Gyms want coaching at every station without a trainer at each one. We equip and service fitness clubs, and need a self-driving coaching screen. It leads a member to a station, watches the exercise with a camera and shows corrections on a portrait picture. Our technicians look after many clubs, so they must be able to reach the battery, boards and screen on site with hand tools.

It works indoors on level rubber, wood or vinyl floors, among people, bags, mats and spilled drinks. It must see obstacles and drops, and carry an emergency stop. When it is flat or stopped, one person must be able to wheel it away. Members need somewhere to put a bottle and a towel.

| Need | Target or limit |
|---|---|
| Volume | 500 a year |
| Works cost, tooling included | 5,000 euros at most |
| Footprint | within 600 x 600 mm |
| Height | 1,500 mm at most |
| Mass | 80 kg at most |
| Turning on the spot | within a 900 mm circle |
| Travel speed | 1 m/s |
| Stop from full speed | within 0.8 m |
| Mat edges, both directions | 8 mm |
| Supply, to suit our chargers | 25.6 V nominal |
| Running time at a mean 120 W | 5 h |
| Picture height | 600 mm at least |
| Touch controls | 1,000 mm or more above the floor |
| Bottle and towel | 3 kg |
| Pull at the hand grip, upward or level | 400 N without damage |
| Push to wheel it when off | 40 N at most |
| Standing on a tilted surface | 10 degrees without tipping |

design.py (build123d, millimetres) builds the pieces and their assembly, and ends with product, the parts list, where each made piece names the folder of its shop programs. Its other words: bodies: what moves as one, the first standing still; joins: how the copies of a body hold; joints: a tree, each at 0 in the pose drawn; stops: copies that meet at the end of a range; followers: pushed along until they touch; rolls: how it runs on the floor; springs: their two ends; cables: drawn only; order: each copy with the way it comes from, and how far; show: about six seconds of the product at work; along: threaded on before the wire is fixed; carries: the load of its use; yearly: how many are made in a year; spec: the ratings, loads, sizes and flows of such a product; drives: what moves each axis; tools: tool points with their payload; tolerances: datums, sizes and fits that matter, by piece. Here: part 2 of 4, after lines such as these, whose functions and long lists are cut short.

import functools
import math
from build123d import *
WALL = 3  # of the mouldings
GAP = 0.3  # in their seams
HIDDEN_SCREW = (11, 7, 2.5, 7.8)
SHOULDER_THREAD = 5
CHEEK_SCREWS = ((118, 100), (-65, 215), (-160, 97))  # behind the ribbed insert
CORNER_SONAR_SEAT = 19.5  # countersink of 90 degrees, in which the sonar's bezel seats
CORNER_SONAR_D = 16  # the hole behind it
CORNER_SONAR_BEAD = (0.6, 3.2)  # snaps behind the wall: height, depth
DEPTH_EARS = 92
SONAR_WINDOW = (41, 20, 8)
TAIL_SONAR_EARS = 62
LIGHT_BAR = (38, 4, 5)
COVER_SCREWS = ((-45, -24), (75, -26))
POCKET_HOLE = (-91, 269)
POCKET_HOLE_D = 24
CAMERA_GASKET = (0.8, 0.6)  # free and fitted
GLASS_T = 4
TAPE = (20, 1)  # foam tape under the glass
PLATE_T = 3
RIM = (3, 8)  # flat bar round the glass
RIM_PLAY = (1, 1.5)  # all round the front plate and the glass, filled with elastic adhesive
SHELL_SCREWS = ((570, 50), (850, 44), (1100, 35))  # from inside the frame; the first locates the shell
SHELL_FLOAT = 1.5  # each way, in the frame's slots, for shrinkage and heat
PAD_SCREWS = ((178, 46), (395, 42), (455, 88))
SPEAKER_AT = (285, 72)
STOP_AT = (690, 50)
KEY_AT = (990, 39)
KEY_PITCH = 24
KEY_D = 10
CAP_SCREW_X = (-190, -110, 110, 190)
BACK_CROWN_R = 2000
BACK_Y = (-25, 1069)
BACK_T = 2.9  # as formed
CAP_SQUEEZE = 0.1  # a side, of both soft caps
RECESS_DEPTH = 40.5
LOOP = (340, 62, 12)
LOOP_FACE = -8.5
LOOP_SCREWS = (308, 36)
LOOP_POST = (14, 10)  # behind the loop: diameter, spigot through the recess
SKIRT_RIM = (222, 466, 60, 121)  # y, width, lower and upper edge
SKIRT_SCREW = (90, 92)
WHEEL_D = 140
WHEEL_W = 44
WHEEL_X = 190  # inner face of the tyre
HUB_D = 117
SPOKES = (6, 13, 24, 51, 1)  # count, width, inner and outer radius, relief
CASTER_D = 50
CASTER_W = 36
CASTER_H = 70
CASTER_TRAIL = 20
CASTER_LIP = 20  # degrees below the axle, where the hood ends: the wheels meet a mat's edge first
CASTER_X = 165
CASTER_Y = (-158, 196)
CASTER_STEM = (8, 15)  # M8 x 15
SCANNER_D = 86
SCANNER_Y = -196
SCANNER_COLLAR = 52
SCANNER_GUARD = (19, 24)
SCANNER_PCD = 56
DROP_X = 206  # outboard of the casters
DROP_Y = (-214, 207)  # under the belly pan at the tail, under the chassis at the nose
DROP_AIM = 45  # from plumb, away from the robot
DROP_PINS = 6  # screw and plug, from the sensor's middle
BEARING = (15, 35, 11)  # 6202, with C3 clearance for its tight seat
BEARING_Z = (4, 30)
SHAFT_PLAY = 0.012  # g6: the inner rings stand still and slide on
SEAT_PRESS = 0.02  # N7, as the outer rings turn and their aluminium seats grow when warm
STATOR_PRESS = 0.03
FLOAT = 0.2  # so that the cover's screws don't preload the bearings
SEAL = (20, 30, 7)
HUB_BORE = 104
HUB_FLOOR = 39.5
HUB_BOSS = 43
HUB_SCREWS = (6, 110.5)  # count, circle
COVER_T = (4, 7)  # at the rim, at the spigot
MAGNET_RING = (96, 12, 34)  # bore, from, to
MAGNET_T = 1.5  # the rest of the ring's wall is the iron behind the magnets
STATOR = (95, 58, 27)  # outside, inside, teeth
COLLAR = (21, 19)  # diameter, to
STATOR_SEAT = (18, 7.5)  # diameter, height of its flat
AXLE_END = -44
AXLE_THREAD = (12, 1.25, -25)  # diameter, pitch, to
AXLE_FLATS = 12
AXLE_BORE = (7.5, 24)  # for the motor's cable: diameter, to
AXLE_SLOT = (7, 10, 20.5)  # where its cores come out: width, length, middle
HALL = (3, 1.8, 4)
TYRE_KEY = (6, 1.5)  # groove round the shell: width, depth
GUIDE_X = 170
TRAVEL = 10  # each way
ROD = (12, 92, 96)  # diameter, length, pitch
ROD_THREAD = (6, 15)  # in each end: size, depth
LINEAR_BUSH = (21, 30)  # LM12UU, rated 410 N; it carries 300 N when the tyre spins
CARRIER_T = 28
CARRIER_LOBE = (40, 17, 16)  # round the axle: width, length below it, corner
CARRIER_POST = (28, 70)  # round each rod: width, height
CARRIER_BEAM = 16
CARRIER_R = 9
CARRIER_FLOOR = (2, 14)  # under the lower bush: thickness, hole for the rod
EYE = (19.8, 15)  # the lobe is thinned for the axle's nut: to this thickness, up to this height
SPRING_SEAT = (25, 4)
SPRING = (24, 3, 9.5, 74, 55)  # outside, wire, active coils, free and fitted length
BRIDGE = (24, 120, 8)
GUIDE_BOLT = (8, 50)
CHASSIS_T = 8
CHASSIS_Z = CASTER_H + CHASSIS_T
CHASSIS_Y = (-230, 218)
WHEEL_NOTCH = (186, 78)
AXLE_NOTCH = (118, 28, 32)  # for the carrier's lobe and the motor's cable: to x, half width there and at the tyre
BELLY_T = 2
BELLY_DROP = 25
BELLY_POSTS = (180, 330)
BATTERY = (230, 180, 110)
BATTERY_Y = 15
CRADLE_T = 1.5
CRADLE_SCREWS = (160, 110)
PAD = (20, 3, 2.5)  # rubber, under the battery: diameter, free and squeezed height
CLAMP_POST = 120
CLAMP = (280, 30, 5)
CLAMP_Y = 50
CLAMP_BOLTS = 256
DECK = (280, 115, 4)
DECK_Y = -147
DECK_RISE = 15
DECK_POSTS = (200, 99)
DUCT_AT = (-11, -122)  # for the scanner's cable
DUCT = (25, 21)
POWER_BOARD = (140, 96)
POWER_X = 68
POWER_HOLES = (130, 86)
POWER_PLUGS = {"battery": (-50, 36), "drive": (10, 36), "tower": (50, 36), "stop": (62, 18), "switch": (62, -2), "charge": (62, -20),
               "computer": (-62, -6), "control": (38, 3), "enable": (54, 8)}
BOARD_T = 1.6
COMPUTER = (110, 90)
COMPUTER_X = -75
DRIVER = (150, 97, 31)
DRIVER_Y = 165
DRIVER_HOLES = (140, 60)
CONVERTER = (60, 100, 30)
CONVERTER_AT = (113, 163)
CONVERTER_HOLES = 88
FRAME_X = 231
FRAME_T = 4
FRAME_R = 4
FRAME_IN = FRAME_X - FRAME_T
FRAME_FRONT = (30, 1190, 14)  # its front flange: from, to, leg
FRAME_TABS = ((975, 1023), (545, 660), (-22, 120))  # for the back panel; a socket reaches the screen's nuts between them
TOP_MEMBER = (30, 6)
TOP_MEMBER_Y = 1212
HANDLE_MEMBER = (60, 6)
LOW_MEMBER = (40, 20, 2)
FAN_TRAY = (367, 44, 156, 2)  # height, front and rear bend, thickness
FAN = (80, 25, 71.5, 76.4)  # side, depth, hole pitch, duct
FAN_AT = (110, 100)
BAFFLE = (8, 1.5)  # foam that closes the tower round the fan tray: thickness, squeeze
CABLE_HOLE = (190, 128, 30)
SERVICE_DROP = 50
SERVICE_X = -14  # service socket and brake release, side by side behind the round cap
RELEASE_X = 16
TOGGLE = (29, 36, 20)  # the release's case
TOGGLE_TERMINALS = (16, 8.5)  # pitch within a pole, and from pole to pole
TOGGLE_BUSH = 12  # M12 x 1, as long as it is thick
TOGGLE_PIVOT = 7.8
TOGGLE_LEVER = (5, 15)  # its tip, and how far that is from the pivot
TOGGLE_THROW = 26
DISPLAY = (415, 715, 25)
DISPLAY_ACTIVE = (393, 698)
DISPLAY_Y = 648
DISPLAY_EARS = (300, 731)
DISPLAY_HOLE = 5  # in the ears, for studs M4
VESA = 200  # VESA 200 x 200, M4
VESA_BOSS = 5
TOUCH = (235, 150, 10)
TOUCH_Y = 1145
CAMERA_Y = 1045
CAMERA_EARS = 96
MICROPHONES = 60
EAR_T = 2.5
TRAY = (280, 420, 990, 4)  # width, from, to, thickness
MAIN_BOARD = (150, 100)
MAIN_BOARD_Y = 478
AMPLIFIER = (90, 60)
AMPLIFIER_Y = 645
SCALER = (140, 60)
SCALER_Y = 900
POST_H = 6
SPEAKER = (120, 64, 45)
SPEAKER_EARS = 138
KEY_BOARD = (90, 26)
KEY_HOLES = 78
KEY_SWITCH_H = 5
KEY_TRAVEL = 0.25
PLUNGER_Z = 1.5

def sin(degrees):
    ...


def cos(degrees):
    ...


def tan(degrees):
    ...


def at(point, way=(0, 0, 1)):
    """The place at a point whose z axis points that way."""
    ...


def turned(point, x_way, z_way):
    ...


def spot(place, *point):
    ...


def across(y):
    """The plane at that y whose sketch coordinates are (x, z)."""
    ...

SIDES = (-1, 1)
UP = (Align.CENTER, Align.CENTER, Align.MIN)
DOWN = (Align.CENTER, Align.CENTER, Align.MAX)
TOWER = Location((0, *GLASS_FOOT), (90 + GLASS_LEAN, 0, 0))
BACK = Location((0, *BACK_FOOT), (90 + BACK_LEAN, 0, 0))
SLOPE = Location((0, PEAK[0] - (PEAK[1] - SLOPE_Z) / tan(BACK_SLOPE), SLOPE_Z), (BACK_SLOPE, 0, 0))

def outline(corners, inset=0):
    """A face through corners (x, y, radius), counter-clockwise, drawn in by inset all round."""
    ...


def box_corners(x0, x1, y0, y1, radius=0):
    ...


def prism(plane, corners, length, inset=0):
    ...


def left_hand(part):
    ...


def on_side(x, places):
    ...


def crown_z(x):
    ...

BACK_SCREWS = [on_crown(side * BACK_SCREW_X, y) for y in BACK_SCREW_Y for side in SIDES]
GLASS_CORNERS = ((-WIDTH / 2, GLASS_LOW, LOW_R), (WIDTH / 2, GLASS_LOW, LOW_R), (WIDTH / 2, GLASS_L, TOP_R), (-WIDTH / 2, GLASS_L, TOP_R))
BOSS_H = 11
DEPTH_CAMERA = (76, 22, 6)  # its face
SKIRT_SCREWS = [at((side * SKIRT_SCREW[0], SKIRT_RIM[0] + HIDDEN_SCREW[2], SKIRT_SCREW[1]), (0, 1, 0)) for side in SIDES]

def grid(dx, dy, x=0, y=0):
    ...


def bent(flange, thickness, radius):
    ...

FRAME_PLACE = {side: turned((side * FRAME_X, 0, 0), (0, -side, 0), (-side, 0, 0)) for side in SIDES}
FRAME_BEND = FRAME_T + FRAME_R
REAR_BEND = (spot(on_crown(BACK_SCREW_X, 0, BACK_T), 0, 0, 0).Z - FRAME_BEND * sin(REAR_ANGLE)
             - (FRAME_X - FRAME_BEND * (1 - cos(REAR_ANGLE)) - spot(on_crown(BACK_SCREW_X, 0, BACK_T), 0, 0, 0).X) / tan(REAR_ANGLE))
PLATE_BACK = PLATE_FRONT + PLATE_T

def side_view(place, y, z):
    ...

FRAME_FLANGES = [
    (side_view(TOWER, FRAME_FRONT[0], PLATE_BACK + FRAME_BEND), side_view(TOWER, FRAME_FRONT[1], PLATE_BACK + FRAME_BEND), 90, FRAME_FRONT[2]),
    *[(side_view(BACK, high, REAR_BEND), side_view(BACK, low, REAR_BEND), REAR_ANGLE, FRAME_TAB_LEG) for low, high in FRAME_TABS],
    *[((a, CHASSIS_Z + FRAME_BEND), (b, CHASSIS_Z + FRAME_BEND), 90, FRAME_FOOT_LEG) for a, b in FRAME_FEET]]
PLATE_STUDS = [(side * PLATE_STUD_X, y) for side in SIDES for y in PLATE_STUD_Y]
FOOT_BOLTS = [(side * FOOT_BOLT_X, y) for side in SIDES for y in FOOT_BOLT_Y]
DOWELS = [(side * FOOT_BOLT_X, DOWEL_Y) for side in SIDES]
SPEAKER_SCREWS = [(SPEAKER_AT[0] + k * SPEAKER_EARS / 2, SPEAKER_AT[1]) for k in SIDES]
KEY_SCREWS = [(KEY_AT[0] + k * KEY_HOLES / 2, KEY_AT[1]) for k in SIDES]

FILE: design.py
@functools.cache
def make_side_frame_left():
    """Both side frames are bent from one blank, so both have the holes for the stop button and the keys."""
    front, *_, tail_foot, nose_foot = FRAME_FLANGES
    rear = [side_view(BACK, y, REAR_BEND - back) for low, high in FRAME_TABS for y, back in ((high, 3), (high, 0), (low, 0), (low, 3))][:-1]
    bottom = FRAME_TABS[-1][0]
    arch = WHEEL_D + 22
    corners = [nose_foot[0], nose_foot[1], (nose_foot[1][0], 118, 10),
               side_view(TOWER, FRAME_FRONT[0], PLATE_BACK + FRAME_BEND + 3), front[0], front[1],
               side_view(TOWER, FRAME_FRONT[1], PLATE_BACK + FRAME_BEND + 3), (*side_view(TOWER, TOP_MEMBER_Y + 6, PLATE_BACK + FRAME_BEND + 1), 3),
               (*side_view(TOWER, TOP_MEMBER_Y + 6, 55), 3), *rear,
               (*side_view(BACK, bottom, REAR_BEND - 6), 2), (*side_view(BACK, bottom - 12, REAR_BEND - 6), 4),
               (-42, 212, 10), (-55, 288, 15), (*side_view(SLOPE, 112, -9), 25), (tail_foot[0][0], 154, 20), tail_foot[0], tail_foot[1],
               (tail_foot[1][0] + 5, arch, 60), (nose_foot[0][0] - 5, arch, 60)]
    here = FRAME_PLACE[-1].inverse()
    with BuildPart() as frame:
        extrude(outline(corners), amount=FRAME_T)
        add([bent(flange, FRAME_T, FRAME_R) for flange in FRAME_FLANGES])
        with BuildSketch(Plane(here * TOWER * Plane.YZ.offset(-FRAME_X).location)):
            with Locations(SPEAKER_AT):
                RectangleRounded(SPEAKER[0] + 2, SPEAKER[1] + 2, 6)
            with Locations(KEY_AT):
                RectangleRounded(2 * KEY_PITCH + 14, 14, 4)
            with Locations(STOP_AT):
                Circle(8.1)
            with Locations(SHELL_SCREWS[0]):
                Circle(2.25)
            for places, width in ((SHELL_SCREWS[1:], 4.5), (PAD_SCREWS, 4)):
                with Locations(*places):
                    SlotCenterToCenter(2 * SHELL_FLOAT, width)
        extrude(amount=FRAME_T, mode=Mode.SUBTRACT)
        with Locations(*[here * TOWER * place for place in on_side(-FRAME_X, SPEAKER_SCREWS)],
                       *[here * SLOPE * place for place in on_side(-FRAME_X, COVER_SCREWS)],
                       *[here * place for place in on_side(-FRAME_X, CHEEK_SCREWS + (POCKET_HOLE,))],
                       *[here * BACK * place * Pos(0, 0, -BACK_T) for place in BACK_SCREWS if place.position.X < 0]):
            Hole(2, FRAME_T + 1)
        with Locations(*[here * TOWER * place for place in on_side(-FRAME_X, KEY_SCREWS)]):
            Hole(1.5, FRAME_T + 1)
        with Locations(*[here * TOWER * Pos(x, y, PLATE_BACK) for x, y in PLATE_STUDS if x < 0]):
            Hole(2.5, FRAME_T + 1)
        with Locations(*[here * Pos(x, y, CHASSIS_Z) for x, y in FOOT_BOLTS if x < 0]):
            Hole(4.5, FRAME_T + 1)
        with Locations(here * Pos(*DOWELS[0], CHASSIS_Z)):
            Hole(3.2, FRAME_T + 1)
    return frame.part


def make_side_frame_right():
    return left_hand(make_side_frame_left())


def make_low_member():
    width, height, wall = LOW_MEMBER
    with BuildPart() as member:
        with BuildSketch(Plane.YZ):
            RectangleRounded(width, height, 2 * wall)
            RectangleRounded(width - 2 * wall, height - 2 * wall, wall, mode=Mode.SUBTRACT)
        extrude(amount=FRAME_IN, both=True)
        with Locations((0, 0, height / 2)):
            Hole(2.1, wall + 1)  # vent for welding
    return member.part


def make_handle_member():
    with BuildPart() as member:
        Box(2 * FRAME_IN, *HANDLE_MEMBER)
        with GridLocations(*LOOP_SCREWS, 2, 2):
            Hole(2)
    return member.part


def make_top_member():
    with BuildPart() as member:
        Box(2 * FRAME_IN, *TOP_MEMBER, align=UP)
        with Locations(*[(x, 0) for x in CAP_SCREW_X]):
            Hole(2)
    return member.part


FAN_TRAY_PLACE = TOWER * turned((0, FAN_TRAY[0], 0), (1, 0, 0), (0, -1, 0))
FAN_TRAY_FLANGES = [((-FRAME_IN, FAN_TRAY[1]), (FRAME_IN, FAN_TRAY[1]), 90, 11), ((FRAME_IN, FAN_TRAY[2]), (-FRAME_IN, FAN_TRAY[2]), 90, SERVICE_DROP + 14)]
FAN_SCREWS = [point for side in SIDES for point in grid(FAN[2], FAN[2], side * FAN_AT[0], FAN_AT[1])]
CABLE_HOLES = [(k * CABLE_HOLE[0], CABLE_HOLE[1]) for k in (-1, 0, 1)]
SERVICE_PLACE = at((SERVICE_X, FAN_TRAY[2] + 2 * FAN_TRAY[3], SERVICE_DROP), (0, 1, 0))
RELEASE_HOLE = turned((RELEASE_X, FAN_TRAY[2] + FAN_TRAY[3], SERVICE_DROP), (1, 0, 0), (0, 1, 0))


def make_fan_tray():
    with BuildPart() as tray:
        with BuildSketch():
            add(outline(box_corners(-FRAME_IN, FRAME_IN, *FAN_TRAY[1:3])))
            with Locations(*[(side * FAN_AT[0], FAN_AT[1]) for side in SIDES]):
                Circle(FAN[3] / 2, mode=Mode.SUBTRACT)
            with Locations(*FAN_SCREWS):
                Circle(2.6, mode=Mode.SUBTRACT)
            with Locations(*CABLE_HOLES):
                Circle(CABLE_HOLE[2] / 2, mode=Mode.SUBTRACT)
        extrude(amount=FAN_TRAY[3])
        add([bent(flange, FAN_TRAY[3], FAN_TRAY[3]) for flange in FAN_TRAY_FLANGES])
        with Locations(SERVICE_PLACE):
            Hole(8.1, 4)
        with Locations(RELEASE_HOLE):
            Hole(TOGGLE_BUSH / 2 + 0.1, 4)
    return tray.part


BAFFLE_PLACE = FAN_TRAY_PLACE * Pos(0, 0, 2 * FAN_TRAY[3] + 1)  # on the flat of both flanges
BAFFLE_X = FRAME_IN - 0.5


def front_baffle_corners():
    """From the tray to the display's back, and round its sides to the frame."""
    root, back, side = FAN_TRAY[1] - 2 * FAN_TRAY[3], PLATE_BACK + DISPLAY[2] - BAFFLE[1], DISPLAY[0] / 2 + 0.5
    right = [(side, back), (side, PLATE_BACK + FRAME_BEND), (BAFFLE_X, PLATE_BACK + FRAME_BEND), (BAFFLE_X, root)]
    return right + [(-x, y) for x, y in reversed(right)]


def rear_baffle_corners():
    """From the tray to the back panel's crown."""
    root, panel = FAN_TRAY[2] + 2 * FAN_TRAY[3], BAFFLE_PLACE.inverse() * BACK
    low, high = (spot(panel, 0, y, -BACK_T) for y in BACK_Y)
    crest = low.Y + (high.Y - low.Y) * (BAFFLE[0] / 2 - low.Z) / (high.Z - low.Z) + BAFFLE[1]
    sag = -crown_z(BAFFLE_X)
    return [(-BAFFLE_X, root), (BAFFLE_X, root), (BAFFLE_X, crest - sag), (0, crest + sag, BACK_CROWN_R - 50), (-BAFFLE_X, crest - sag)]


def make_front_baffle():
    return prism(Plane.XY, front_baffle_corners(), BAFFLE[0])


def make_rear_baffle():
    return prism(Plane.XY, rear_baffle_corners(), BAFFLE[0])


DISPLAY_STUDS = grid(*DISPLAY_EARS, 0, DISPLAY_Y)
MODULE_STUDS = [(side * CAMERA_EARS / 2, CAMERA_Y) for side in SIDES]


def make_front_plate():
    """Flush clinch studs hold main display and camera on it and it on the frame, so that the screen comes off whole, with its glass."""
    with BuildPart() as plate:
        with BuildSketch():
            add(outline(GLASS_CORNERS, RIM[0] + RIM_PLAY[0]))
            with Locations((0, DISPLAY_Y)):
                RectangleRounded(DISPLAY_ACTIVE[0] + 4, DISPLAY_ACTIVE[1] + 4, 2, mode=Mode.SUBTRACT)
            with Locations((0, TOUCH_Y)):
                RectangleRounded(TOUCH[0] + 3, TOUCH[1] + 3, 2, mode=Mode.SUBTRACT)
            with Locations((0, CAMERA_Y)):
                SlotOverall(MICROPHONES + 16, 18, mode=Mode.SUBTRACT)
            with Locations(*PLATE_STUDS, *DISPLAY_STUDS):
                Circle(2, mode=Mode.SUBTRACT)
            with Locations(*MODULE_STUDS):
                Circle(1.5, mode=Mode.SUBTRACT)
        extrude(amount=PLATE_T)
    return plate.part


def board_holes(size, x=0, y=0):
    return grid(size[0] - 10, size[1] - 10, x, y)


TRAY_Z = PLATE_BACK + DISPLAY[2] + VESA_BOSS
TRAY_BOARD_SCREWS = board_holes(MAIN_BOARD, 0, MAIN_BOARD_Y) + board_holes(AMPLIFIER, 0, AMPLIFIER_Y) + board_holes(SCALER, 0, SCALER_Y)


def make_board_tray():
    with BuildPart() as tray:
        with BuildSketch():
            add(outline(box_corners(-TRAY[0] / 2, TRAY[0] / 2, *TRAY[1:3], 10)))
            with Locations(*grid(VESA, VESA, 0, DISPLAY_Y)):
                Circle(2.25, mode=Mode.SUBTRACT)
            with Locations(*TRAY_BOARD_SCREWS):
                Circle(1.5, mode=Mode.SUBTRACT)
            with Locations((0, SCALER_Y - 85)):
                SlotOverall(90, 36, mode=Mode.SUBTRACT)  # for the panel's cable
        extrude(amount=TRAY[3])
    return tray.part


CASTERS = [(side * CASTER_X, y) for side in SIDES for y in CASTER_Y]
TAIL_DROPS = [Pos(side * DROP_X, DROP_Y[0]) for side in SIDES]
NOSE_DROPS = [Pos(side * DROP_X, DROP_Y[1]) * Rot(0, 0, 180) for side in SIDES]
TAIL_DROP_SCREWS, TAIL_DROP_PLUGS, NOSE_DROP_SCREWS, NOSE_DROP_PLUGS = (
    [tuple(spot(place, k * DROP_PINS, 0, 0))[:2] for place in places] for places in (TAIL_DROPS, NOSE_DROPS) for k in SIDES)
GUIDES = [(side * GUIDE_X, 0) for side in SIDES]
RODS = grid(2 * GUIDE_X, ROD[2])
ROD_HOLE = ROD_THREAD[0] + 0.4  # the rods find their place in the bushes before their screws are tightened
SCANNER_SCREWS = [(SCANNER_PCD / 2 * sin(turn), SCANNER_Y + SCANNER_PCD / 2 * cos(turn)) for turn in (0, 120, 240)]
CLAMP_PLACES = [(side * CLAMP_BOLTS / 2, CLAMP_Y) for side in SIDES]
DRIVER_SCREWS = grid(*DRIVER_HOLES, 0, DRIVER_Y)
CONVERTER_SCREWS = [(CONVERTER_AT[0], CONVERTER_AT[1] + k * CONVERTER_HOLES / 2) for k in SIDES]


def make_chassis():
    (x, y), (inner, narrow, wide) = WHEEL_NOTCH, AXLE_NOTCH
    notch = [(inner, narrow, 10), (x, wide, 4), (x, y, 8), (FRAME_X, y, 4)]
    right = [(FRAME_X, CHASSIS_Y[0], 12), *[(cx, -cy, r) for cx, cy, r in reversed(notch)], *notch, (FRAME_X, CHASSIS_Y[1], 12)]
    with BuildPart() as chassis:
        with BuildSketch():
            add(outline(right + [(-cx, cy, r) for cx, cy, r in reversed(right)]))
            for places, d in ((CASTERS, CASTER_STEM[0]), (RODS, ROD_HOLE),
                              (SCANNER_SCREWS + NOSE_DROP_SCREWS, 3.4), (NOSE_DROP_PLUGS, 8.4), (FOOT_BOLTS, 8), (DOWELS, 6), (CLAMP_PLACES, 6),
                              (grid(*BELLY_POSTS) + grid(*DECK_POSTS, 0, DECK_Y) + grid(*CRADLE_SCREWS, 0, BATTERY_Y) + DRIVER_SCREWS + CONVERTER_SCREWS, 4)):
                with Locations(*places):
                    Circle(d / 2, mode=Mode.SUBTRACT)
            with Locations(DUCT_AT):
                Circle(DUCT[0] / 2 + 1, mode=Mode.SUBTRACT)
        extrude(amount=CHASSIS_T)
    return chassis.part


BELLY_Z = CASTER_H - BELLY_DROP - BELLY_T
BELLY_NOSE = SKIRT_RIM[0] - 2 * BELLY_T
BELLY_FLANGES = [((CASTER_X - 54, BELLY_NOSE), (54 - CASTER_X, BELLY_NOSE), 90, SKIRT_SCREW[1] + 10 - BELLY_Z - 2 * BELLY_T)]


def make_belly_pan():
    x, y = WHEEL_NOTCH
    right = [(FRAME_X, CHASSIS_Y[0], 8), (FRAME_X, -y, 4), (GUIDE_X - 26, -y, 12), (GUIDE_X - 26, y, 12), (FRAME_X, y, 4),
             (FRAME_X, CASTER_Y[1] - 54, 4), (CASTER_X - 54, CASTER_Y[1] - 54, 40), (CASTER_X - 54, BELLY_NOSE, 0)]
    with BuildPart() as pan:
        with BuildSketch():
            add(outline(right + [(-cx, cy, r) for cx, cy, r in reversed(right)]))
            with Locations(*[(side * CASTER_X, CASTER_Y[0]) for side in SIDES]):
                Circle(52, mode=Mode.SUBTRACT)
            with Locations((0, SCANNER_Y - 25)):
                SlotCenterToCenter(50, SCANNER_D + 3, rotation=90, mode=Mode.SUBTRACT)
            with Locations(*grid(*BELLY_POSTS)):
                Circle(2.25, mode=Mode.SUBTRACT)
            with Locations(*TAIL_DROP_SCREWS):
                Circle(1.7, mode=Mode.SUBTRACT)
            with Locations(*TAIL_DROP_PLUGS):
                Circle(4.2, mode=Mode.SUBTRACT)
            with GridLocations(16, 120, 11, 2):
                SlotOverall(70, 6, rotation=90, mode=Mode.SUBTRACT)  # air inlet
        extrude(amount=BELLY_T)
        add([bent(flange, BELLY_T, BELLY_T) for flange in BELLY_FLANGES])
        with Locations(*[Pos(0, -HIDDEN_SCREW[2], -BELLY_Z) * place for place in SKIRT_SCREWS]):
            Hole(2.7, 4)  # for clinch nuts M4
    return pan.part


CRADLE_HALF = (BATTERY[0] / 2 - 1, BATTERY[1] / 2 - 1)
CRADLE_CORNERS = box_corners(-CRADLE_HALF[0], CRADLE_HALF[0], -CRADLE_HALF[1], CRADLE_HALF[1])
CRADLE_FLANGES = [(tuple(a[i] + (b[i] - a[i]) * 0.04 for i in (0, 1)), tuple(b[i] + (a[i] - b[i]) * 0.04 for i in (0, 1)), 90, 20)
                  for a, b in zip(CRADLE_CORNERS, CRADLE_CORNERS[1:] + CRADLE_CORNERS[:1])]


def make_battery_cradle():
    with BuildPart() as cradle:
        with BuildSketch():
            Polygon(*[point for flange in CRADLE_FLANGES for point in flange[:2]], align=None)
            with Locations(*grid(*CRADLE_SCREWS)):
                Circle(2.25, mode=Mode.SUBTRACT)
        extrude(amount=CRADLE_T)
        add([bent(flange, CRADLE_T, CRADLE_T) for flange in CRADLE_FLANGES])
    return cradle.part


def make_battery_clamp():
    with BuildPart() as clamp:
        with BuildSketch():
            RectangleRounded(*CLAMP[:2], 5)
            with GridLocations(CLAMP_BOLTS, 0, 2, 1):
                Circle(3.3, mode=Mode.SUBTRACT)
        extrude(amount=CLAMP[2])
    return clamp.part


DECK_Z = CHASSIS_Z + DECK_RISE
POWER_POSTS = grid(*POWER_HOLES, POWER_X)


def make_deck():
    with BuildPart() as deck:
        with BuildSketch():
            RectangleRounded(*DECK[:2], 6)
            with Locations(*grid(*DECK_POSTS)):
                Circle(2.25, mode=Mode.SUBTRACT)
            with Locations(*POWER_POSTS, *board_holes(COMPUTER, COMPUTER_X)):
                Circle(1.5, mode=Mode.SUBTRACT)
            with Locations((DUCT_AT[0], DUCT_AT[1] - DECK_Y)):
                Circle(DUCT[0] / 2 + 0.1, mode=Mode.SUBTRACT)
        extrude(amount=DECK[2])
    return deck.part


# ---------------------------------------------------------------- drives and suspension

def ring(outer, inner, z0, z1):
    with BuildPart() as part:
        with BuildSketch(Plane.XY.offset(z0)):
            Circle(outer / 2)
            Circle(inner / 2, mode=Mode.SUBTRACT)
        extrude(amount=z1 - z0)
    return part.part


def spun(profile):
    """A solid of revolution about z through points (diameter, z)."""
    with BuildPart() as part:
        with BuildSketch(Plane.XZ):
            Polygon(*[(d / 2, z) for d, z in profile], align=None)
        revolve(axis=Axis.Z)
    return part.part


SHAFT_D = BEARING[0] - SHAFT_PLAY
SEAT_D = BEARING[1] - SEAT_PRESS
STATOR_D = STATOR_SEAT[0] + STATOR_PRESS
SHOULDER_Z = BEARING_Z[1] - FLOAT
COLLAR_Z = BEARING_Z[0] + BEARING[2]
AXLE_TIP = BEARING_Z[1] + BEARING[2]
RING_SEAT = HUB_BORE + 0.05
HUB_HOLES = [(HUB_SCREWS[1] / 2 * cos(turn), HUB_SCREWS[1] / 2 * sin(turn)) for turn in range(0, 360, 360 // HUB_SCREWS[0])]
AXLE_INNER = [(AXLE_THREAD[0] - 2, AXLE_END), (AXLE_THREAD[0], AXLE_END + 1), (AXLE_THREAD[0], AXLE_THREAD[2]), (SHAFT_D - 2, AXLE_THREAD[2]),
              (SHAFT_D, AXLE_THREAD[2] + 1), (SHAFT_D, COLLAR_Z), (COLLAR[0], COLLAR_Z)]
AXLE_OUTER = [(COLLAR[0], COLLAR[1]), (STATOR_D, COLLAR[1]), (STATOR_D, SHOULDER_Z - 0.5), (STATOR_SEAT[0] - 1, SHOULDER_Z),
              (SHAFT_D, SHOULDER_Z), (SHAFT_D, AXLE_TIP - 0.8), (SHAFT_D - 1.6, AXLE_TIP)]
AXLE_RELIEF = (10.2, 2.5)
FLATS_END = -5

def make_axle():
    with BuildPart() as axle:
        add(spun([(0, AXLE_END), *AXLE_INNER, *AXLE_OUTER, (0, AXLE_TIP)]))
        add(ring(20, AXLE_RELIEF[0], AXLE_THREAD[2] - AXLE_RELIEF[1], AXLE_THREAD[2]), mode=Mode.SUBTRACT)
        add(spun([(0, AXLE_END), (AXLE_BORE[0], AXLE_END), (AXLE_BORE[0], AXLE_BORE[1]), (0, AXLE_BORE[1] + AXLE_BORE[0] / 2 / tan(59))]), mode=Mode.SUBTRACT)
        for side in SIDES:
            with Locations((side * (AXLE_FLATS / 2 + 2), 0, FLATS_END)):
                Box(4, 20, FLATS_END - AXLE_THREAD[2], align=DOWN, mode=Mode.SUBTRACT)
        with Locations((STATOR_SEAT[1] + 3, 0, COLLAR[1])):
            Box(6, 20, BEARING_Z[1] - COLLAR[1], align=UP, mode=Mode.SUBTRACT)
        with BuildSketch(across(0)):
            with Locations((0, AXLE_SLOT[2])):
                SlotOverall(AXLE_SLOT[1], AXLE_SLOT[0], rotation=90)
        extrude(amount=-15, mode=Mode.SUBTRACT)
    return axle.part


def spoke_pocket():
    """One of the shallow fields between the spokes on the hub's face."""
    with BuildSketch() as pocket:
        Circle(SPOKES[3])
        Circle(SPOKES[2], mode=Mode.SUBTRACT)
        half = 180 / SPOKES[0]
        apex = SPOKES[1] / 2 / sin(half)
        Polygon((apex, 0), (apex + 80, -80 * tan(half)), (apex + 80, 80 * tan(half)), align=None, mode=Mode.INTERSECT)
        fillet(pocket.vertices(), 3.5)
    return pocket.sketch


HUB_STEP = MAGNET_RING[0] + 2
TYRE_W = WHEEL_W - 1
HUB_OUTSIDE = [(HUB_D, COVER_T[0]), (HUB_D, TYRE_W), (HUB_D - 2, WHEEL_W)]
KEY_FLOOR, KEY_Z = HUB_D - 2 * TYRE_KEY[1], (COVER_T[0] + WHEEL_W - TYRE_KEY[0]) / 2
HUB_SEAT = [(SEAT_D + 1, BEARING_Z[1]), (SEAT_D, BEARING_Z[1] + 0.5), (SEAT_D, AXLE_TIP), (28, AXLE_TIP), (28, AXLE_TIP + 0.6)]


def make_hub_shell():
    inside = [(HUB_BOSS, BEARING_Z[1]), (HUB_BOSS, HUB_FLOOR), (HUB_STEP, HUB_FLOOR), (HUB_STEP, MAGNET_RING[2]), (RING_SEAT, MAGNET_RING[2]),
              (RING_SEAT, COVER_T[0] + 0.5), (RING_SEAT + 1, COVER_T[0])]
    with BuildPart() as shell:
        add(spun([*HUB_OUTSIDE, (0, WHEEL_W), (0, HUB_SEAT[-1][1]), *reversed(HUB_SEAT), *inside]))
        add(ring(WHEEL_D, KEY_FLOOR, KEY_Z, KEY_Z + TYRE_KEY[0]), mode=Mode.SUBTRACT)
        with BuildSketch(Plane.XY.offset(WHEEL_W)):
            with PolarLocations(0, SPOKES[0]):
                add(spoke_pocket())
        extrude(amount=-SPOKES[4], mode=Mode.SUBTRACT)
        with Locations(*[(x, y, COVER_T[0]) for x, y in HUB_HOLES]):
            Hole(1.5, 8)
            Hole(1.25, 10.5)
    return shell.part


def make_tyre():
    """Vulcanised onto the bare hub shell, and keyed in its groove."""
    with BuildPart() as tyre:
        add(ring(WHEEL_D, HUB_D, 0, TYRE_W))
        fillet(tyre.edges().filter_by(GeomType.CIRCLE).group_by(SortBy.RADIUS)[-1], 10)
        add(ring(HUB_D, KEY_FLOOR, KEY_Z, KEY_Z + TYRE_KEY[0]))
    return tyre.part


COVER_BOSS = (COLLAR_Z + 2, 38)  # top of the inner boss, diameter of the outer one
COVER_OUTER = [(COVER_BOSS[1] - 1, -SEAL[2] + 3), (COVER_BOSS[1], -SEAL[2] + 3.5), (COVER_BOSS[1], 0), (HUB_D - 1.4, 0), (HUB_D - 0.4, 0.5)]
COVER_INNER = [(HUB_D - 0.4, COVER_T[0]), (HUB_BORE, COVER_T[0]), (HUB_BORE, COVER_T[1] - 0.5), (HUB_BORE - 1, COVER_T[1]),
               (HUB_BOSS, COVER_T[1]), (HUB_BOSS, COVER_BOSS[0] - 0.5), (HUB_BOSS - 1, COVER_BOSS[0])]
COVER_BORE = [(SEAT_D + 1, COVER_BOSS[0]), (SEAT_D, COVER_BOSS[0] - 0.5), (SEAT_D, BEARING_Z[0]), (SEAL[1], BEARING_Z[0]), (SEAL[1], -SEAL[2] + 3)]


def make_hub_cover():
    with BuildPart() as cover:
        add(spun([*COVER_OUTER, *COVER_INNER, *COVER_BORE]))
        with Locations(*HUB_HOLES):
            Hole(1.7)
    return cover.part


# The carrier, in the wheel's coordinates: y up from the axle, z outward along it
ROD_Z = GUIDE_X - WHEEL_X
CARRIER_FACES = (ROD_Z - CARRIER_T / 2, ROD_Z + CARRIER_T / 2)
EYE_FACE = CARRIER_FACES[1] - EYE[0]
CARRIER_LOW = CHASSIS_Z + TRAVEL - WHEEL_D / 2
CARRIER_SADDLE = CARRIER_LOW + CARRIER_BEAM
CARRIER_TOP = CARRIER_LOW + CARRIER_POST[1]
CARRIER_BORE = LINEAR_BUSH[0] + 0.02  # H7: the bushes are bonded in
SLEEVE_PROFILE = [(SEAL[0] - 1, CARRIER_FACES[1]), (SEAL[0], CARRIER_FACES[1] + 0.5), (SEAL[0], BEARING_Z[0] - 0.8), (SEAL[0] - 0.8, BEARING_Z[0])]
SLEEVE_BORE = BEARING[0] + 0.1


def make_seal_sleeve():
    return spun([(SLEEVE_BORE, CARRIER_FACES[1]), *SLEEVE_PROFILE, (SLEEVE_BORE, BEARING_Z[0])])


def axle_eye():
    """The hole in the carrier that takes the motor's reaction on the axle's flats."""
    with BuildSketch() as eye:
        Circle(BEARING[0] / 2 + 0.5)
        Rectangle(AXLE_FLATS + 0.1, 30, mode=Mode.INTERSECT)
        fillet(eye.vertices(), 3.2)
    return eye.sketch


def carrier_outline():
    """A beam with a post at each end, and under it the lobe for the axle."""
    (width, below, corner), inner, outer = CARRIER_LOBE, (ROD[2] - CARRIER_POST[0]) / 2, (ROD[2] + CARRIER_POST[0]) / 2
    right = [(width / 2, -below, corner), (width / 2, CARRIER_LOW, CARRIER_R), (outer, CARRIER_LOW, 2), (outer, CARRIER_TOP, 2), (inner, CARRIER_TOP, 2),
             (inner, CARRIER_SADDLE, CARRIER_R)]
    return outline(right + [(-x, y, r) for x, y, r in reversed(right)])


def make_wheel_carrier():
    with BuildPart() as carrier:
        with BuildSketch(Plane.XY.offset(CARRIER_FACES[0])):
            add(carrier_outline())
            add(axle_eye(), mode=Mode.SUBTRACT)
        extrude(amount=CARRIER_T)
        with Locations((0, EYE[1], EYE_FACE)):
            Box(ROD[2], ROD[2], CARRIER_T, align=(Align.CENTER, Align.MAX, Align.MAX), mode=Mode.SUBTRACT)
        with Locations(*[at((k * ROD[2] / 2, CARRIER_TOP, ROD_Z), (0, 1, 0)) for k in SIDES]):
            CounterBoreHole(CARRIER_FLOOR[1] / 2, CARRIER_BORE / 2, CARRIER_POST[1] - CARRIER_FLOOR[0])
        with Locations(at((0, CARRIER_SADDLE, ROD_Z), (0, 1, 0))):
            Hole(SPRING_SEAT[0] / 2, SPRING_SEAT[1])
    return carrier.part


BRIDGE_HOLES = [(0, k * ROD[2] / 2) for k in SIDES]


def make_bridge():
    """It joins the tops of the rods, and takes the spring's thrust through the guide bolt."""
    with BuildPart() as bridge:
        with BuildSketch():
            RectangleRounded(*BRIDGE[:2], 6)
            Circle(GUIDE_BOLT[0] / 2, mode=Mode.SUBTRACT)
            with Locations(*BRIDGE_HOLES):
                Circle(ROD_HOLE / 2, mode=Mode.SUBTRACT)
        extrude(amount=BRIDGE[2])
    return bridge.part


def make_spring():
    return ring(SPRING[0], SPRING[0] - 2 * SPRING[1], 0, SPRING[4])


POCKET_BUSH = (POCKET_HOLE_D - 0.3, 30.5, 3)  # diameter, length, floor
POCKET_BUSH_BORES = ((20, 10), (10, POCKET_BUSH[1] - POCKET_BUSH[2]))


def make_pocket_bush():
    d, length, floor = POCKET_BUSH
    with BuildPart() as bush:
        Cylinder(d / 2, length, align=UP)
        with Locations((0, 0, length)):
            for bore, depth in POCKET_BUSH_BORES:
                Hole(bore / 2, depth)
            Hole(2.25)
    return bush.part


POST_TOP = RECESS_DEPTH + LOOP_FACE - LOOP[2]
POST_PROFILE = [(LOOP_POST[1] - 0.6, -WALL), (LOOP_POST[1], 0.3 - WALL), (LOOP_POST[1], 0), (LOOP_POST[0], 0), (LOOP_POST[0], POST_TOP)]
POST_BORE = 4.5


def make_handle_post():
    """Its spigot bears on the steel member, so that the handle's screws clamp no plastic."""
    return spun([(POST_BORE, -WALL), *POST_PROFILE, (POST_BORE, POST_TOP)])


KEY_PROFILE = [(5, 0), (5, 4), (13, 4), (13, 6), (KEY_D, 6), (KEY_D, 12.5), (KEY_D - 1.6, 13.3)]


def make_key():
    return spun([(0, 0), *KEY_PROFILE, (0, KEY_PROFILE[-1][1])])


def bare_board(size, holes):
    with BuildPart() as board:
        with BuildSketch():
            RectangleRounded(*size, 3)
            with Locations(*holes):
                Circle(1.6, mode=Mode.SUBTRACT)
        extrude(amount=BOARD_T)
    return board.part


def make_power_board():
    return bare_board(POWER_BOARD, grid(*POWER_HOLES))


def make_key_board():
    return bare_board(KEY_BOARD, [(k * KEY_HOLES / 2, 0) for k in SIDES])


# ---------------------------------------------------------------- bought pieces

def screw(kind, d, length):
    """A screw by its standard; the head bears on z = 0."""
    tip = [(d, 0.12 * d - length), (0.77 * d, -length), (0, -length)]
    top, key, profile = {
        "ISO4762": (d, 0.78 * d, [(1.5 * d + 0.7 * (d < 8) + 0.3, d), (1.5 * d + 1, 0.9 * d), (1.5 * d + 1, 0), (d, 0), *tip]),
        "ISO7380": (0.55 * d, 0.63 * d, [(0.85 * d, 0.55 * d), (1.55 * d, 0.31 * d), (1.9 * d, 0.09 * d), (1.9 * d, 0), (d, 0), *tip]),
        "ISO10642": (0, 0.63 * d, [(2.24 * d, 0), (d, -0.62 * d), *tip]),
        "TAPPING": (0.83 * d, 0.5 * d, [(1.27 * d, 0.83 * d), (1.9 * d, 0.45 * d), (1.9 * d, 0), (d, 0), (d, 0.8 * d - length), (0.2 * d, -length), (0, -length)])}[kind]
    if kind == "ISO4762":
        profile[0] = (1.35 * d + 0.9, d)
    with BuildPart() as part:
        add(spun([(0, top), *profile]))
        with BuildSketch(Plane.XY.offset(top)):
            if kind == "TAPPING":
                Rectangle(d, 0.2 * d)
                Rectangle(0.2 * d, d)
            else:
                RegularPolygon(round(2 * key) / 4, 6, major_radius=False)
        extrude(amount=-0.4 * d, mode=Mode.SUBTRACT)
    return part.part


def shoulder_screw(head, shoulder, length):
    """M4, with a low head; it seats on its shoulder."""
    end = -length - SHOULDER_THREAD
    with BuildPart() as part:
        add(spun([(0, 2.2), (head - 4, 2.2), (head - 1.4, 1.5), (head, 0.5), (head, 0), (shoulder, 0), (shoulder, -length), (4, -length),
                  (4, end + 0.5), (3, end), (0, end)]))
        with BuildSketch(Plane.XY.offset(2.2)):
            RegularPolygon(1.25, 6, major_radius=False)
        extrude(amount=-2, mode=Mode.SUBTRACT)
    return part.part


def hexagon(flats, bore, height, stud=0):
    """A nut, or with a stud below it a standoff."""
    with BuildPart() as part:
        with BuildSketch():
            RegularPolygon(flats / 2, 6, major_radius=False)
        extrude(amount=height)
        with Locations((0, 0, height)):
            Hole(bore / 2, min(height - 1.5, 8) if stud else height)
        if stud:
            Cylinder(bore / 2, stud, align=DOWN)
    return part.part


def make_guide_bolt():
    with BuildPart() as bolt:
        with BuildSketch():
            RegularPolygon(6.5, 6, major_radius=False)
        extrude(amount=5.3)
        Cylinder(GUIDE_BOLT[0] / 2, GUIDE_BOLT[1], align=DOWN)
    return bolt.part


def make_guide_rod():
    with BuildPart() as rod:
        Cylinder(ROD[0] / 2, ROD[1], align=UP)
        chamfer(rod.edges().filter_by(GeomType.CIRCLE), 0.5)
        with Locations((0, 0, 0), (0, 0, ROD[1])):
            Hole(ROD_THREAD[0] / 2, ROD_THREAD[1])
    return rod.part


def lock_nut(d):
    """ISO 10511, with a nylon insert."""
    flats, body, height = {3: (5.5, 2.4, 4), 4: (7, 3.2, 5), 12: (18, 10.8, 14.4)}[d]
    with BuildPart() as nut:
        add(hexagon(flats, d, body))
        add(spun([(d, body), (0.94 * flats, body), (0.8 * flats, height), (d, height)]))
    return nut.part


def clinch_stud(d, length):
    return spun([(0, 0), (d, 0), (d, length - 0.12 * d), (0.77 * d, length), (0, length)])


def make_clinch_nut():
    return spun([(4, -0.9), (5.4, -0.9), (5.4, 0), (7.9, 0), (7.9, 2), (4, 2)])


def rubber_foot(d, height):
    return spun([(0, 0), (d, 0), (0.84 * d, -height), (0, -height)])


def make_grommet():
    hole, panel = CABLE_HOLE[2], FAN_TRAY[3]
    lip = 2.2
    with BuildPart() as grommet:
        with Locations((0, 0, -lip / 2), (0, 0, panel + lip / 2)):
            Cylinder(hole / 2 + 3.5, lip)
        fillet(grommet.edges(), 0.4 * lip)
        Cylinder(hole / 2, panel, align=UP)
        Hole(hole / 2 - 3)
    return grommet.part


def make_duct():
    length = DECK_Z + DECK[2] - CASTER_H + 1
    return spun([(DUCT[1], 1.5), (DUCT[0] + 4, 1.5), (DUCT[0] + 4, 0), (DUCT[0], 0), (DUCT[0], -length), (DUCT[1], -length)])


def make_glass_tape():
    with BuildPart() as tape:
        add(prism(Plane.XY, GLASS_CORNERS, TAPE[1], 2 * RIM[0]))
        add(prism(Plane.XY, GLASS_CORNERS, TAPE[1], 2 * RIM[0] + TAPE[0]), mode=Mode.SUBTRACT)
    return tape.part


def dowel_pin(d, length):
    return spun([(0, 0), (0.8 * d, 0), (d, 0.1 * d), (d, length - 0.1 * d), (0.8 * d, length), (0, length)])


def make_lead_sleeve():
    """Lines the axle's slot, whose shape it takes."""
    width, length, middle = AXLE_SLOT
    with BuildPart() as sleeve:
        with BuildSketch(across(AXLE_BORE[0] / 2)):
            with Locations((0, middle)):
                SlotOverall(length, width, rotation=90)
                SlotOverall(length - 0.8, width - 0.8, rotation=90, mode=Mode.SUBTRACT)
        extrude(amount=-4.4)
    return sleeve.part


def make_magnet_ring():
    bore, z0, z1 = MAGNET_RING
    with BuildPart() as rotor:
        with BuildSketch(Plane.XY.offset(z0)):
            Circle(HUB_BORE / 2)
            Circle(bore / 2, mode=Mode.SUBTRACT)
            with PolarLocations(bore / 2, 30):
                Rectangle(2 * MAGNET_T, 1.2, mode=Mode.SUBTRACT)  # between the magnets
        extrude(amount=z1 - z0)
    return rotor.part


def make_stator():
    outer, inner, teeth = STATOR
    with BuildPart() as stator:
        with BuildSketch(Plane.XY.offset(MAGNET_RING[1])):
            Circle(outer / 2)
            Circle(inner / 2, mode=Mode.SUBTRACT)
            with PolarLocations(outer / 2 - 5, teeth):
                Rectangle(12, 2, mode=Mode.SUBTRACT)
        extrude(amount=MAGNET_RING[2] - MAGNET_RING[1])
        add(ring(inner + 2, STATOR_SEAT[0], COLLAR[1] + 2, COLLAR[1] + 6))
        add(ring(26, STATOR_SEAT[0], COLLAR[1], SHOULDER_Z - 1))
        with Locations((STATOR_SEAT[1] + 1.55, 0, COLLAR[1])):
            Box(3, 12, SHOULDER_Z - 1 - COLLAR[1], align=UP)  # lies on the axle's flat
        with Locations((0, 11, COLLAR[1])):
            Box(AXLE_SLOT[0], 8, 4.5, align=UP, mode=Mode.SUBTRACT)  # for the leads
    return stator.part


def make_windings():
    """The coils' end turns on the inner face of the stack."""
    with BuildPart() as coils:
        with BuildSketch(Plane.XY.offset(MAGNET_RING[1] - 3.5)):
            Circle(STATOR[1] / 2 + 4)
            Circle(STATOR[1] / 2 + 2, mode=Mode.SUBTRACT)
            with PolarLocations(STATOR[0] / 2 - 8.5, STATOR[2], 180 / STATOR[2]):
                Rectangle(13, 6.5)
        extrude(amount=3.5)
    return coils.part


def make_hall_board():
    with BuildPart() as board:
        add(ring(STATOR[1] - 2, 30, COLLAR[1] + 0.4, COLLAR[1] + 2))
        with Locations((0, 23.5, COLLAR[1] + 0.4)):
            Box(4, 4, 1.2, align=DOWN)  # the encoder's reader
    return board.part


def make_hall_sensor():
    """It sits in a slot's mouth, at the air gap; its leads come with the stator and end on the Hall board."""
    with BuildPart() as sensor:
        Box(*HALL, align=(Align.MAX, Align.CENTER, Align.MIN))
    return sensor.part


def make_caster_mount():
    with BuildPart() as mount:
        with BuildSketch():
            RegularPolygon(12, 6, major_radius=False)
        extrude(amount=-5)
        Cylinder(CASTER_STEM[0] / 2, CASTER_STEM[1], align=UP)
        with Locations((0, 0, -5)):
            Cylinder(15, 6, align=DOWN)  # ball race
        Cylinder(4, 22, align=DOWN)
    return mount.part


CASTER_AXLE = (CASTER_TRAIL, CASTER_D / 2 - CASTER_H)
CASTER_WEB = 7


def make_caster_hood():
    with BuildPart() as hood:
        with BuildSketch(Plane.YZ):
            with Locations(CASTER_AXLE):
                Circle(CASTER_D / 2 + 3)
                Rectangle(150, 150, rotation=CASTER_LIP, align=(Align.CENTER, Align.MAX), mode=Mode.SUBTRACT)
        extrude(amount=CASTER_W / 2 - 0.5, both=True)
        with Locations((0, 0, -11.1)):
            Cylinder(9, 20, align=DOWN)
        with Locations(at((0, *CASTER_AXLE), (1, 0, 0))):
            Cylinder(15, CASTER_WEB)
        with Locations(*[at((side * CASTER_WEB / 2, *CASTER_AXLE), (side, 0, 0)) for side in SIDES]):
            Cylinder(CASTER_D / 2 + 1, CASTER_W, align=UP, mode=Mode.SUBTRACT)
        with Locations(at((0, *CASTER_AXLE), (1, 0, 0))):
            Cylinder(3, CASTER_W - 8)
        Hole(4.05, 22.2)
    return hood.part


def make_caster_wheel():
    inner, outer = CASTER_WEB / 2 + 0.2, CASTER_W / 2
    with BuildPart() as wheel:
        add(spun([(0, outer - 3.9), (6.1, outer - 3.9), (6.1, inner), (CASTER_D, inner), (CASTER_D, outer), (36, outer), (34, outer - 2), (17, outer - 2), (16, outer), (0, outer)]))
        fillet(wheel.edges().filter_by(GeomType.CIRCLE).group_by(SortBy.RADIUS)[-1], 3)
    return wheel.part


def make_scanner():
    """Hangs head down under the chassis; its beam sweeps the floor's level between collar and guard."""
    low, high = SCANNER_GUARD
    with BuildPart() as scanner:
        add(spun([(0, CASTER_H), (74, CASTER_H), (74, SCANNER_COLLAR), (SCANNER_D, SCANNER_COLLAR), (SCANNER_D, 40), (76, 34), (70, 34), (68, high),
                  (SCANNER_D - 1, high), (SCANNER_D - 1, low + 1), (SCANNER_D - 3, low), (0, low)]))
        with Locations(*[(x, y - SCANNER_Y, CASTER_H) for x, y in SCANNER_SCREWS]):
            Hole(1.5, 6)
    return scanner.part


def make_drop_sensor():
    side, height, brow = 11, 11, 4
    run = (height - brow) / tan(DROP_AIM)
    with BuildPart() as sensor:
        add(prism(Plane.YZ.offset(-12), ((-side, 0), (-side, -brow), (run - side, -height), (side, -3), (side, 0)), 24))
        with Locations((DROP_PINS, 0, 0)):
            Cylinder(4, 6, align=UP)  # plug, through the plate above
        with Locations((-DROP_PINS, 0, 0)):
            Hole(1.5, 5.5)
        with Locations(*[at((x, run / 2 - side, -(height + brow) / 2), (0, -sin(DROP_AIM), -cos(DROP_AIM))) for x in (-4, 4)]):
            Hole(2.5, 0.5)  # lenses
    return sensor.part


def ears(span, z):
    with BuildPart() as bar:
        with BuildSketch(Plane.XY.offset(z)):
            SlotOverall(span + 10, 10)
            with GridLocations(span, 0, 2, 1):
                Circle(1.6, mode=Mode.SUBTRACT)
        extrude(amount=-2)
    return bar.part


CAMERA_SOCKET = (30, 8)


def make_depth_camera():
    with BuildPart() as camera:
        with BuildSketch(Plane.XY.offset(-WALL - CAMERA_GASKET[1])):
            RectangleRounded(*DEPTH_CAMERA)
        extrude(amount=-16)
        add(ears(DEPTH_EARS, -BOSS_H))
        with BuildSketch(Plane.XY.offset(-WALL - CAMERA_GASKET[1])):
            for x, y, d in ((-20, 0, 8), (-10, 0, 7), (0, 0, 9), (10, 3, 4.5), (10, -3, 5.5), (20, 0, 8)):
                with Locations((x, y)):
                    Circle(d / 2)
        extrude(amount=1.5)
        with Locations(*[(x, 0, -2) for x in (-20, 0, 20)]):
            Hole(2, 1)  # lenses
        with Locations((*CAMERA_SOCKET, -WALL - CAMERA_GASKET[1] - 16)):
            Box(8.4, 2.6, 5, align=UP, mode=Mode.SUBTRACT)  # USB-C socket
    return camera.part


TWIN_PITCH = 20


def twin_head(face, rise):
    with BuildPart() as sensor:
        with BuildSketch(Plane.XY.offset(face)):
            RectangleRounded(46, 25, 9)
        extrude(amount=-16)
        with Locations((0, 0, face)), GridLocations(TWIN_PITCH, 0, 2, 1):
            Cylinder(8, rise, align=UP)
    return sensor.part


def make_floor_camera():
    """Emitter and lens side by side, on a nose that locates in the panel's window; its wide angle stands upright."""
    with BuildPart() as camera:
        add(twin_head(0, 2.2))
        with BuildSketch():
            RectangleRounded(SONAR_WINDOW[0] - 1, SONAR_WINDOW[1] - 2 * GAP, SONAR_WINDOW[2])
        extrude(amount=1.2)
        with Locations((0, 0, 2.2)), GridLocations(TWIN_PITCH, 0, 2, 1):
            Hole(4.5, 0.6)  # lenses
    return camera.part


def make_tail_sonar():
    with BuildPart() as sonar:
        add(twin_head(-6, 3.5))
        add(ears(TAIL_SONAR_EARS, -BOSS_H))
    return sonar.part


def make_corner_sonar():
    """Its rigid bezel seats in the countersink; its soft sleeve is squeezed in the hole, and has a bead behind the wall."""
    bezel, sleeve, (bead, depth) = CORNER_SONAR_SEAT - 1.3, CORNER_SONAR_D + 2 * CAP_SQUEEZE, CORNER_SONAR_BEAD
    with BuildPart() as sonar:
        add(spun([(0, -1), (14, -1), (15, -0.4), (bezel, -0.4), (bezel, (bezel - CORNER_SONAR_SEAT) / 2), (sleeve, (sleeve - CORNER_SONAR_SEAT) / 2),
                  (sleeve, -depth), (CORNER_SONAR_D + 2 * bead, -depth - bead), (CORNER_SONAR_D - 1, -7.5), (10, -7.5), (10, -10), (0, -10)]))
        with Locations((0, 0, -10)):
            Box(6, 3, 3.5, align=UP, mode=Mode.SUBTRACT)  # socket
            Box(2, 2.4, 3.5, align=(Align.CENTER, Align.MIN, Align.MIN), mode=Mode.SUBTRACT)  # its keyway
    return sonar.part


def make_light_strip():
    with BuildPart() as strip:
        Box(LIGHT_BAR[0] - 2, LIGHT_BAR[1] + 1, 2.5, align=DOWN)
    return strip.part


def panel_socket(nose):
    """For a 16 mm hole, flange in front of the panel."""
    return spun([(0, -12), (9, -12), (9, -8), (16, -8), (16, 0), (19, 0), (19, 2.5), (15.5, 2.5), (15.5, nose), (13.2, nose), (13.2, nose - 7), (0, nose - 7)])


def make_main_switch():
    with BuildPart() as switch:
        Box(21, 15, 2, align=UP)
        Box(19.1, 12.9, 12.5, align=DOWN)
        add(prism(across(5), ((-7.5, 2), (7.5, 2), (7.5, 3), (0, 3.5), (-7.5, 5.8)), 10))
        for side in SIDES:
            add(prism(across(3), [(side * x, z) for x, z in ((9, -2.6), (9, -7), (9.55, -7), (10.15, -2.6))][::side], 6))  # catch
        with Locations((0, 0, -12.5), (7, 0, -12.5)):
            Box(0.8, 4.8, 7.5, align=DOWN)
    return switch.part


def make_release_body():
    """The case bears on z = 0, behind the panel; each of its four poles has two terminals."""
    with BuildPart() as body:
        Box(*TOGGLE, align=DOWN)
        Cylinder(TOGGLE_BUSH / 2, TOGGLE_BUSH, align=UP)
        with Locations((0, 0, TOGGLE_BUSH)):
            Hole(4.35, 8.6)
        with Locations((0, 0, -TOGGLE[2])), GridLocations(*TOGGLE_TERMINALS, 2, 4):
            Box(6.3, 0.8, 8, align=DOWN)
    return body.part


def make_release_lever():
    """It stands up while the motors are connected."""
    with BuildPart() as lever:
        with Locations(Location((0, 0, TOGGLE_PIVOT), (TOGGLE_THROW / -2, 0, 0))):
            Sphere(4.3)
            Cone(2, TOGGLE_LEVER[0] / 2, TOGGLE_LEVER[1], align=UP)
            with Locations((0, 0, TOGGLE_LEVER[1])):
                Sphere(TOGGLE_LEVER[0] / 2)
    return lever.part


def make_stop_body():
    return spun([(0, -9.5), (16, -9.5), (16, 0), (20, 0), (20, 4), (18, 5), (13.3, 5), (13.3, 0.2), (0, 0.2)])


def make_stop_head():
    with BuildPart() as head:
        add(spun([(0, 4.2), (13.1, 4.2), (13.1, 13), (30, 13), (30, 27), (0, 27)]))
        fillet(head.edges().group_by(Axis.Z)[-1], 7)
    return head.part


def make_stop_contacts():
    with BuildPart() as contacts:
        with Locations((0, 0, -9.5)):
            Box(20, 20, 6, align=DOWN)
            with GridLocations(8.8, 0, 2, 1):
                Box(8.5, 17.8, 18.5, align=DOWN)
            with GridLocations(8.8, 13, 2, 2):
                Box(2.8, 0.5, 24.5, align=DOWN)
    return contacts.part


def make_tact_switch():
    with BuildPart() as switch:
        Box(6, 6, 3.5, align=UP)
        with Locations((0, 0, PLUNGER_Z - KEY_TRAVEL)):
            Cylinder(1.8, 3, align=UP, mode=Mode.SUBTRACT)
    return switch.part


def make_tact_plunger():
    return spun([(0, PLUNGER_Z), (3.5, PLUNGER_Z), (3.5, KEY_SWITCH_H), (0, KEY_SWITCH_H)])


OUTLET = (POWER_X + POWER_PLUGS["battery"][0], 85)


def make_battery():
    with BuildPart() as battery:
        Box(*BATTERY, align=UP)
        chamfer(battery.edges(), 3)
        with Locations((OUTLET[0], -BATTERY[1] / 2, OUTLET[1])):
            Box(24, 12, 14)  # outlet
    return battery.part


DRIVER_SOCKETS = [(x, -32) for x in (-48, -24, 0, 24, 48)]  # left motor, CAN, enable, supply, right motor


def make_motor_driver():
    with BuildPart() as driver:
        with BuildSketch():
            RectangleRounded(*DRIVER[:2], 3)
            with GridLocations(*DRIVER_HOLES, 2, 2):
                Circle(2.25, mode=Mode.SUBTRACT)
        extrude(amount=EAR_T)
        Box(DRIVER[0] - 24, DRIVER[1], DRIVER[2] - 8, align=UP)
        with Locations((0, 18, 0)), GridLocations(10, 0, 12, 1):
            Box(2, 56, DRIVER[2], align=UP)  # fins
        with Locations(*DRIVER_SOCKETS):
            Box(20, 12, DRIVER[2], align=UP)  # plugs
    return driver.part


CONVERTER_SOCKETS = [(12, 28), (-12, 28)]  # input and output, keyed differently


def make_converter():
    with BuildPart() as converter:
        with BuildSketch():
            RectangleRounded(*CONVERTER[:2], 3)
            with GridLocations(0, CONVERTER_HOLES, 1, 2):
                Circle(2.25, mode=Mode.SUBTRACT)
        extrude(amount=EAR_T)
        Box(CONVERTER[0], CONVERTER[1] - 24, CONVERTER[2] - 8, align=UP)
        with Locations((0, -10, 0)), GridLocations(8, 0, 8, 1):
            Box(2, 52, CONVERTER[2], align=UP)  # fins
        with Locations(*CONVERTER_SOCKETS):
            Box(14, 12, CONVERTER[2], align=UP)  # plugs
    return converter.part


SOCKET_H = POST_H + BOARD_T + 8


def module(size, sockets, sink):
    """A bought board on its own four posts, with its sockets and its heat sink (length, width, height)."""
    top = POST_H + BOARD_T
    with BuildPart() as board:
        with BuildSketch(Plane.XY.offset(POST_H)):
            RectangleRounded(*size, 3)
        extrude(amount=BOARD_T)
        with Locations(*board_holes(size)):
            Cylinder(3, POST_H, align=UP)
            Hole(1.6)
        with Locations((0, 0, top)):
            Box(sink[0], sink[1], 4, align=UP)
            with GridLocations((sink[0] - 1.5) / 8, 0, 9, 1):
                Box(1.5, sink[1], sink[2], align=UP)
            with Locations(*sockets):
                Box(9, 9, SOCKET_H - top, align=UP)
    return board.part


COMPUTER_SOCKETS = [(x, y) for y in (-37, 37) for x in range(-36, 37, 12)] + [(x, y) for x in (-48, 48) for y in (-18, -6, 6, 18)]
MAIN_SOCKETS = [(x, y) for y in (-42, 42) for x in range(-54, 55, 18)]
AMPLIFIER_SOCKETS = [(-28, -22), (0, -22), (28, -22)]
SCALER_SOCKETS = [(-45, -22), (0, -22)]


def make_display():
    with BuildPart() as display:
        Box(*DISPLAY, align=UP)
        Box(*DISPLAY_ACTIVE, 1, mode=Mode.SUBTRACT)
        Box(DISPLAY_EARS[0] + 60, DISPLAY_EARS[1] + 14, EAR_T, align=UP)
        Box(*DISPLAY_ACTIVE, 1, mode=Mode.SUBTRACT)
        with Locations(*grid(*DISPLAY_EARS)):
            Hole(DISPLAY_HOLE / 2)
        with Locations(*[(x, y, DISPLAY[2] + VESA_BOSS) for x, y in grid(VESA, VESA)]):
            Cylinder(8, VESA_BOSS, align=DOWN)
            Hole(2, 9)
    return display.part


def touch_layer(thickness):
    return prism(Plane.XY, box_corners(-TOUCH[0] / 2, TOUCH[0] / 2, -TOUCH[1] / 2, TOUCH[1] / 2, 2), thickness)


def make_camera():
    with BuildPart() as camera:
        Box(CAMERA_EARS + 12, 24, EAR_T, align=UP)
        Box(38, 38, 12, align=UP)
        Cylinder(7, PLATE_BACK - GLASS_T - GAP, align=DOWN)  # M12 lens, 110 degrees
        with GridLocations(MICROPHONES, 0, 2, 1):
            Cylinder(3, PLATE_BACK - GLASS_T - GAP, align=DOWN)
        with GridLocations(CAMERA_EARS, 0, 2, 1):
            Hole(1.7)
    return camera.part


def make_glass():
    with BuildPart() as glass:
        add(prism(Plane.XY, GLASS_CORNERS, GLASS_T, RIM[0] + RIM_PLAY[1]))
        with Locations(*[(side * MICROPHONES / 2, CAMERA_Y) for side in SIDES]):
            Hole(2)
    return glass.part


def make_speaker():
    """A driver in its sealed box; the ears bear on z = 0 and the cone faces +z."""
    front = FRAME_T + 4
    with BuildPart() as speaker:
        with BuildSketch(Plane.XY.offset(front)):
            RectangleRounded(*SPEAKER[:2], 6)
        extrude(amount=-SPEAKER[2])
        with BuildSketch():
            SlotOverall(SPEAKER_EARS + 14, 16)
            with GridLocations(SPEAKER_EARS, 0, 2, 1):
                Circle(2.25, mode=Mode.SUBTRACT)
        extrude(amount=-EAR_T)
        add(spun([(0, front), (52, front), (50, front - 2), (46, front - 1), (18, front - 10), (10, front - 7), (0, front - 6)]), mode=Mode.SUBTRACT)
    return speaker.part


def make_fan_frame():
    side, depth, pitch, duct = FAN
    with BuildPart() as frame:
        with BuildSketch(Plane.XY, Plane.XY.offset(depth - 4)):
            RectangleRounded(side, side, 3.5)
        extrude(amount=4)
        Cylinder(side / 2 - 0.2, depth, align=UP)
        Hole(duct / 2)
        with GridLocations(pitch, pitch, 2, 2):
            Hole(2.15)
        Cylinder(17.5, 3, align=UP)
        Box(duct + 1, 4, 3, align=UP)
        Box(4, duct + 1, 3, align=UP)
        Cylinder(1.5, 15, align=UP)
    return frame.part


def make_fan_rotor():
    with BuildPart() as rotor:
        with PolarLocations(0, 7), Locations(Location((26, 0, 14), (38, 0, 0))):
            Box(21, 22, 1.2)
        Cylinder(FAN[3] / 2 - 1, 60, mode=Mode.INTERSECT)
        with Locations((0, 0, 3.1)):
            Cylinder(17.5, FAN[1] - 3.6, align=UP)
        Hole(1.55, 15.1)
    return rotor.part


def make_antenna():
    with BuildPart() as antenna:
        Box(14, 46, 1, align=DOWN)
    return antenna.part


# ---------------------------------------------------------------- places

def level(points, z):
    return [Pos(x, y, z) for x, y in points]


def from_below(points, z):
    return [at((x, y, z), (0, 0, -1)) for x, y in points]


WHEELS = [turned((side * WHEEL_X, 0, WHEEL_D / 2), (0, side, 0), (side, 0, 0)) for side in SIDES]
CASTER_WHEELS = [at((x, y + CASTER_TRAIL, CASTER_D / 2), (side, 0, 0)) for x, y in CASTERS for side in SIDES]
BUSH_Z = [WHEEL_D / 2 + y for y in (CARRIER_LOW + CARRIER_FLOOR[0], CARRIER_TOP - LINEAR_BUSH[1])]
BRIDGE_Z = CHASSIS_Z + ROD[1]
SPRING_Z = WHEEL_D / 2 + CARRIER_SADDLE - SPRING_SEAT[1]
SPRING_TOP = SPRING_Z + SPRING[4]
CRADLE_FLOOR = Pos(0, BATTERY_Y, CHASSIS_Z + CRADLE_T)
BATTERY_PLACE = CRADLE_FLOOR * Pos(0, 0, PAD[2])
CLAMP_Z = CHASSIS_Z + CLAMP_POST
DROP_PLACES = [Pos(0, 0, z) * place for z, places in ((BELLY_Z, TAIL_DROPS), (CASTER_H, NOSE_DROPS)) for place in places]
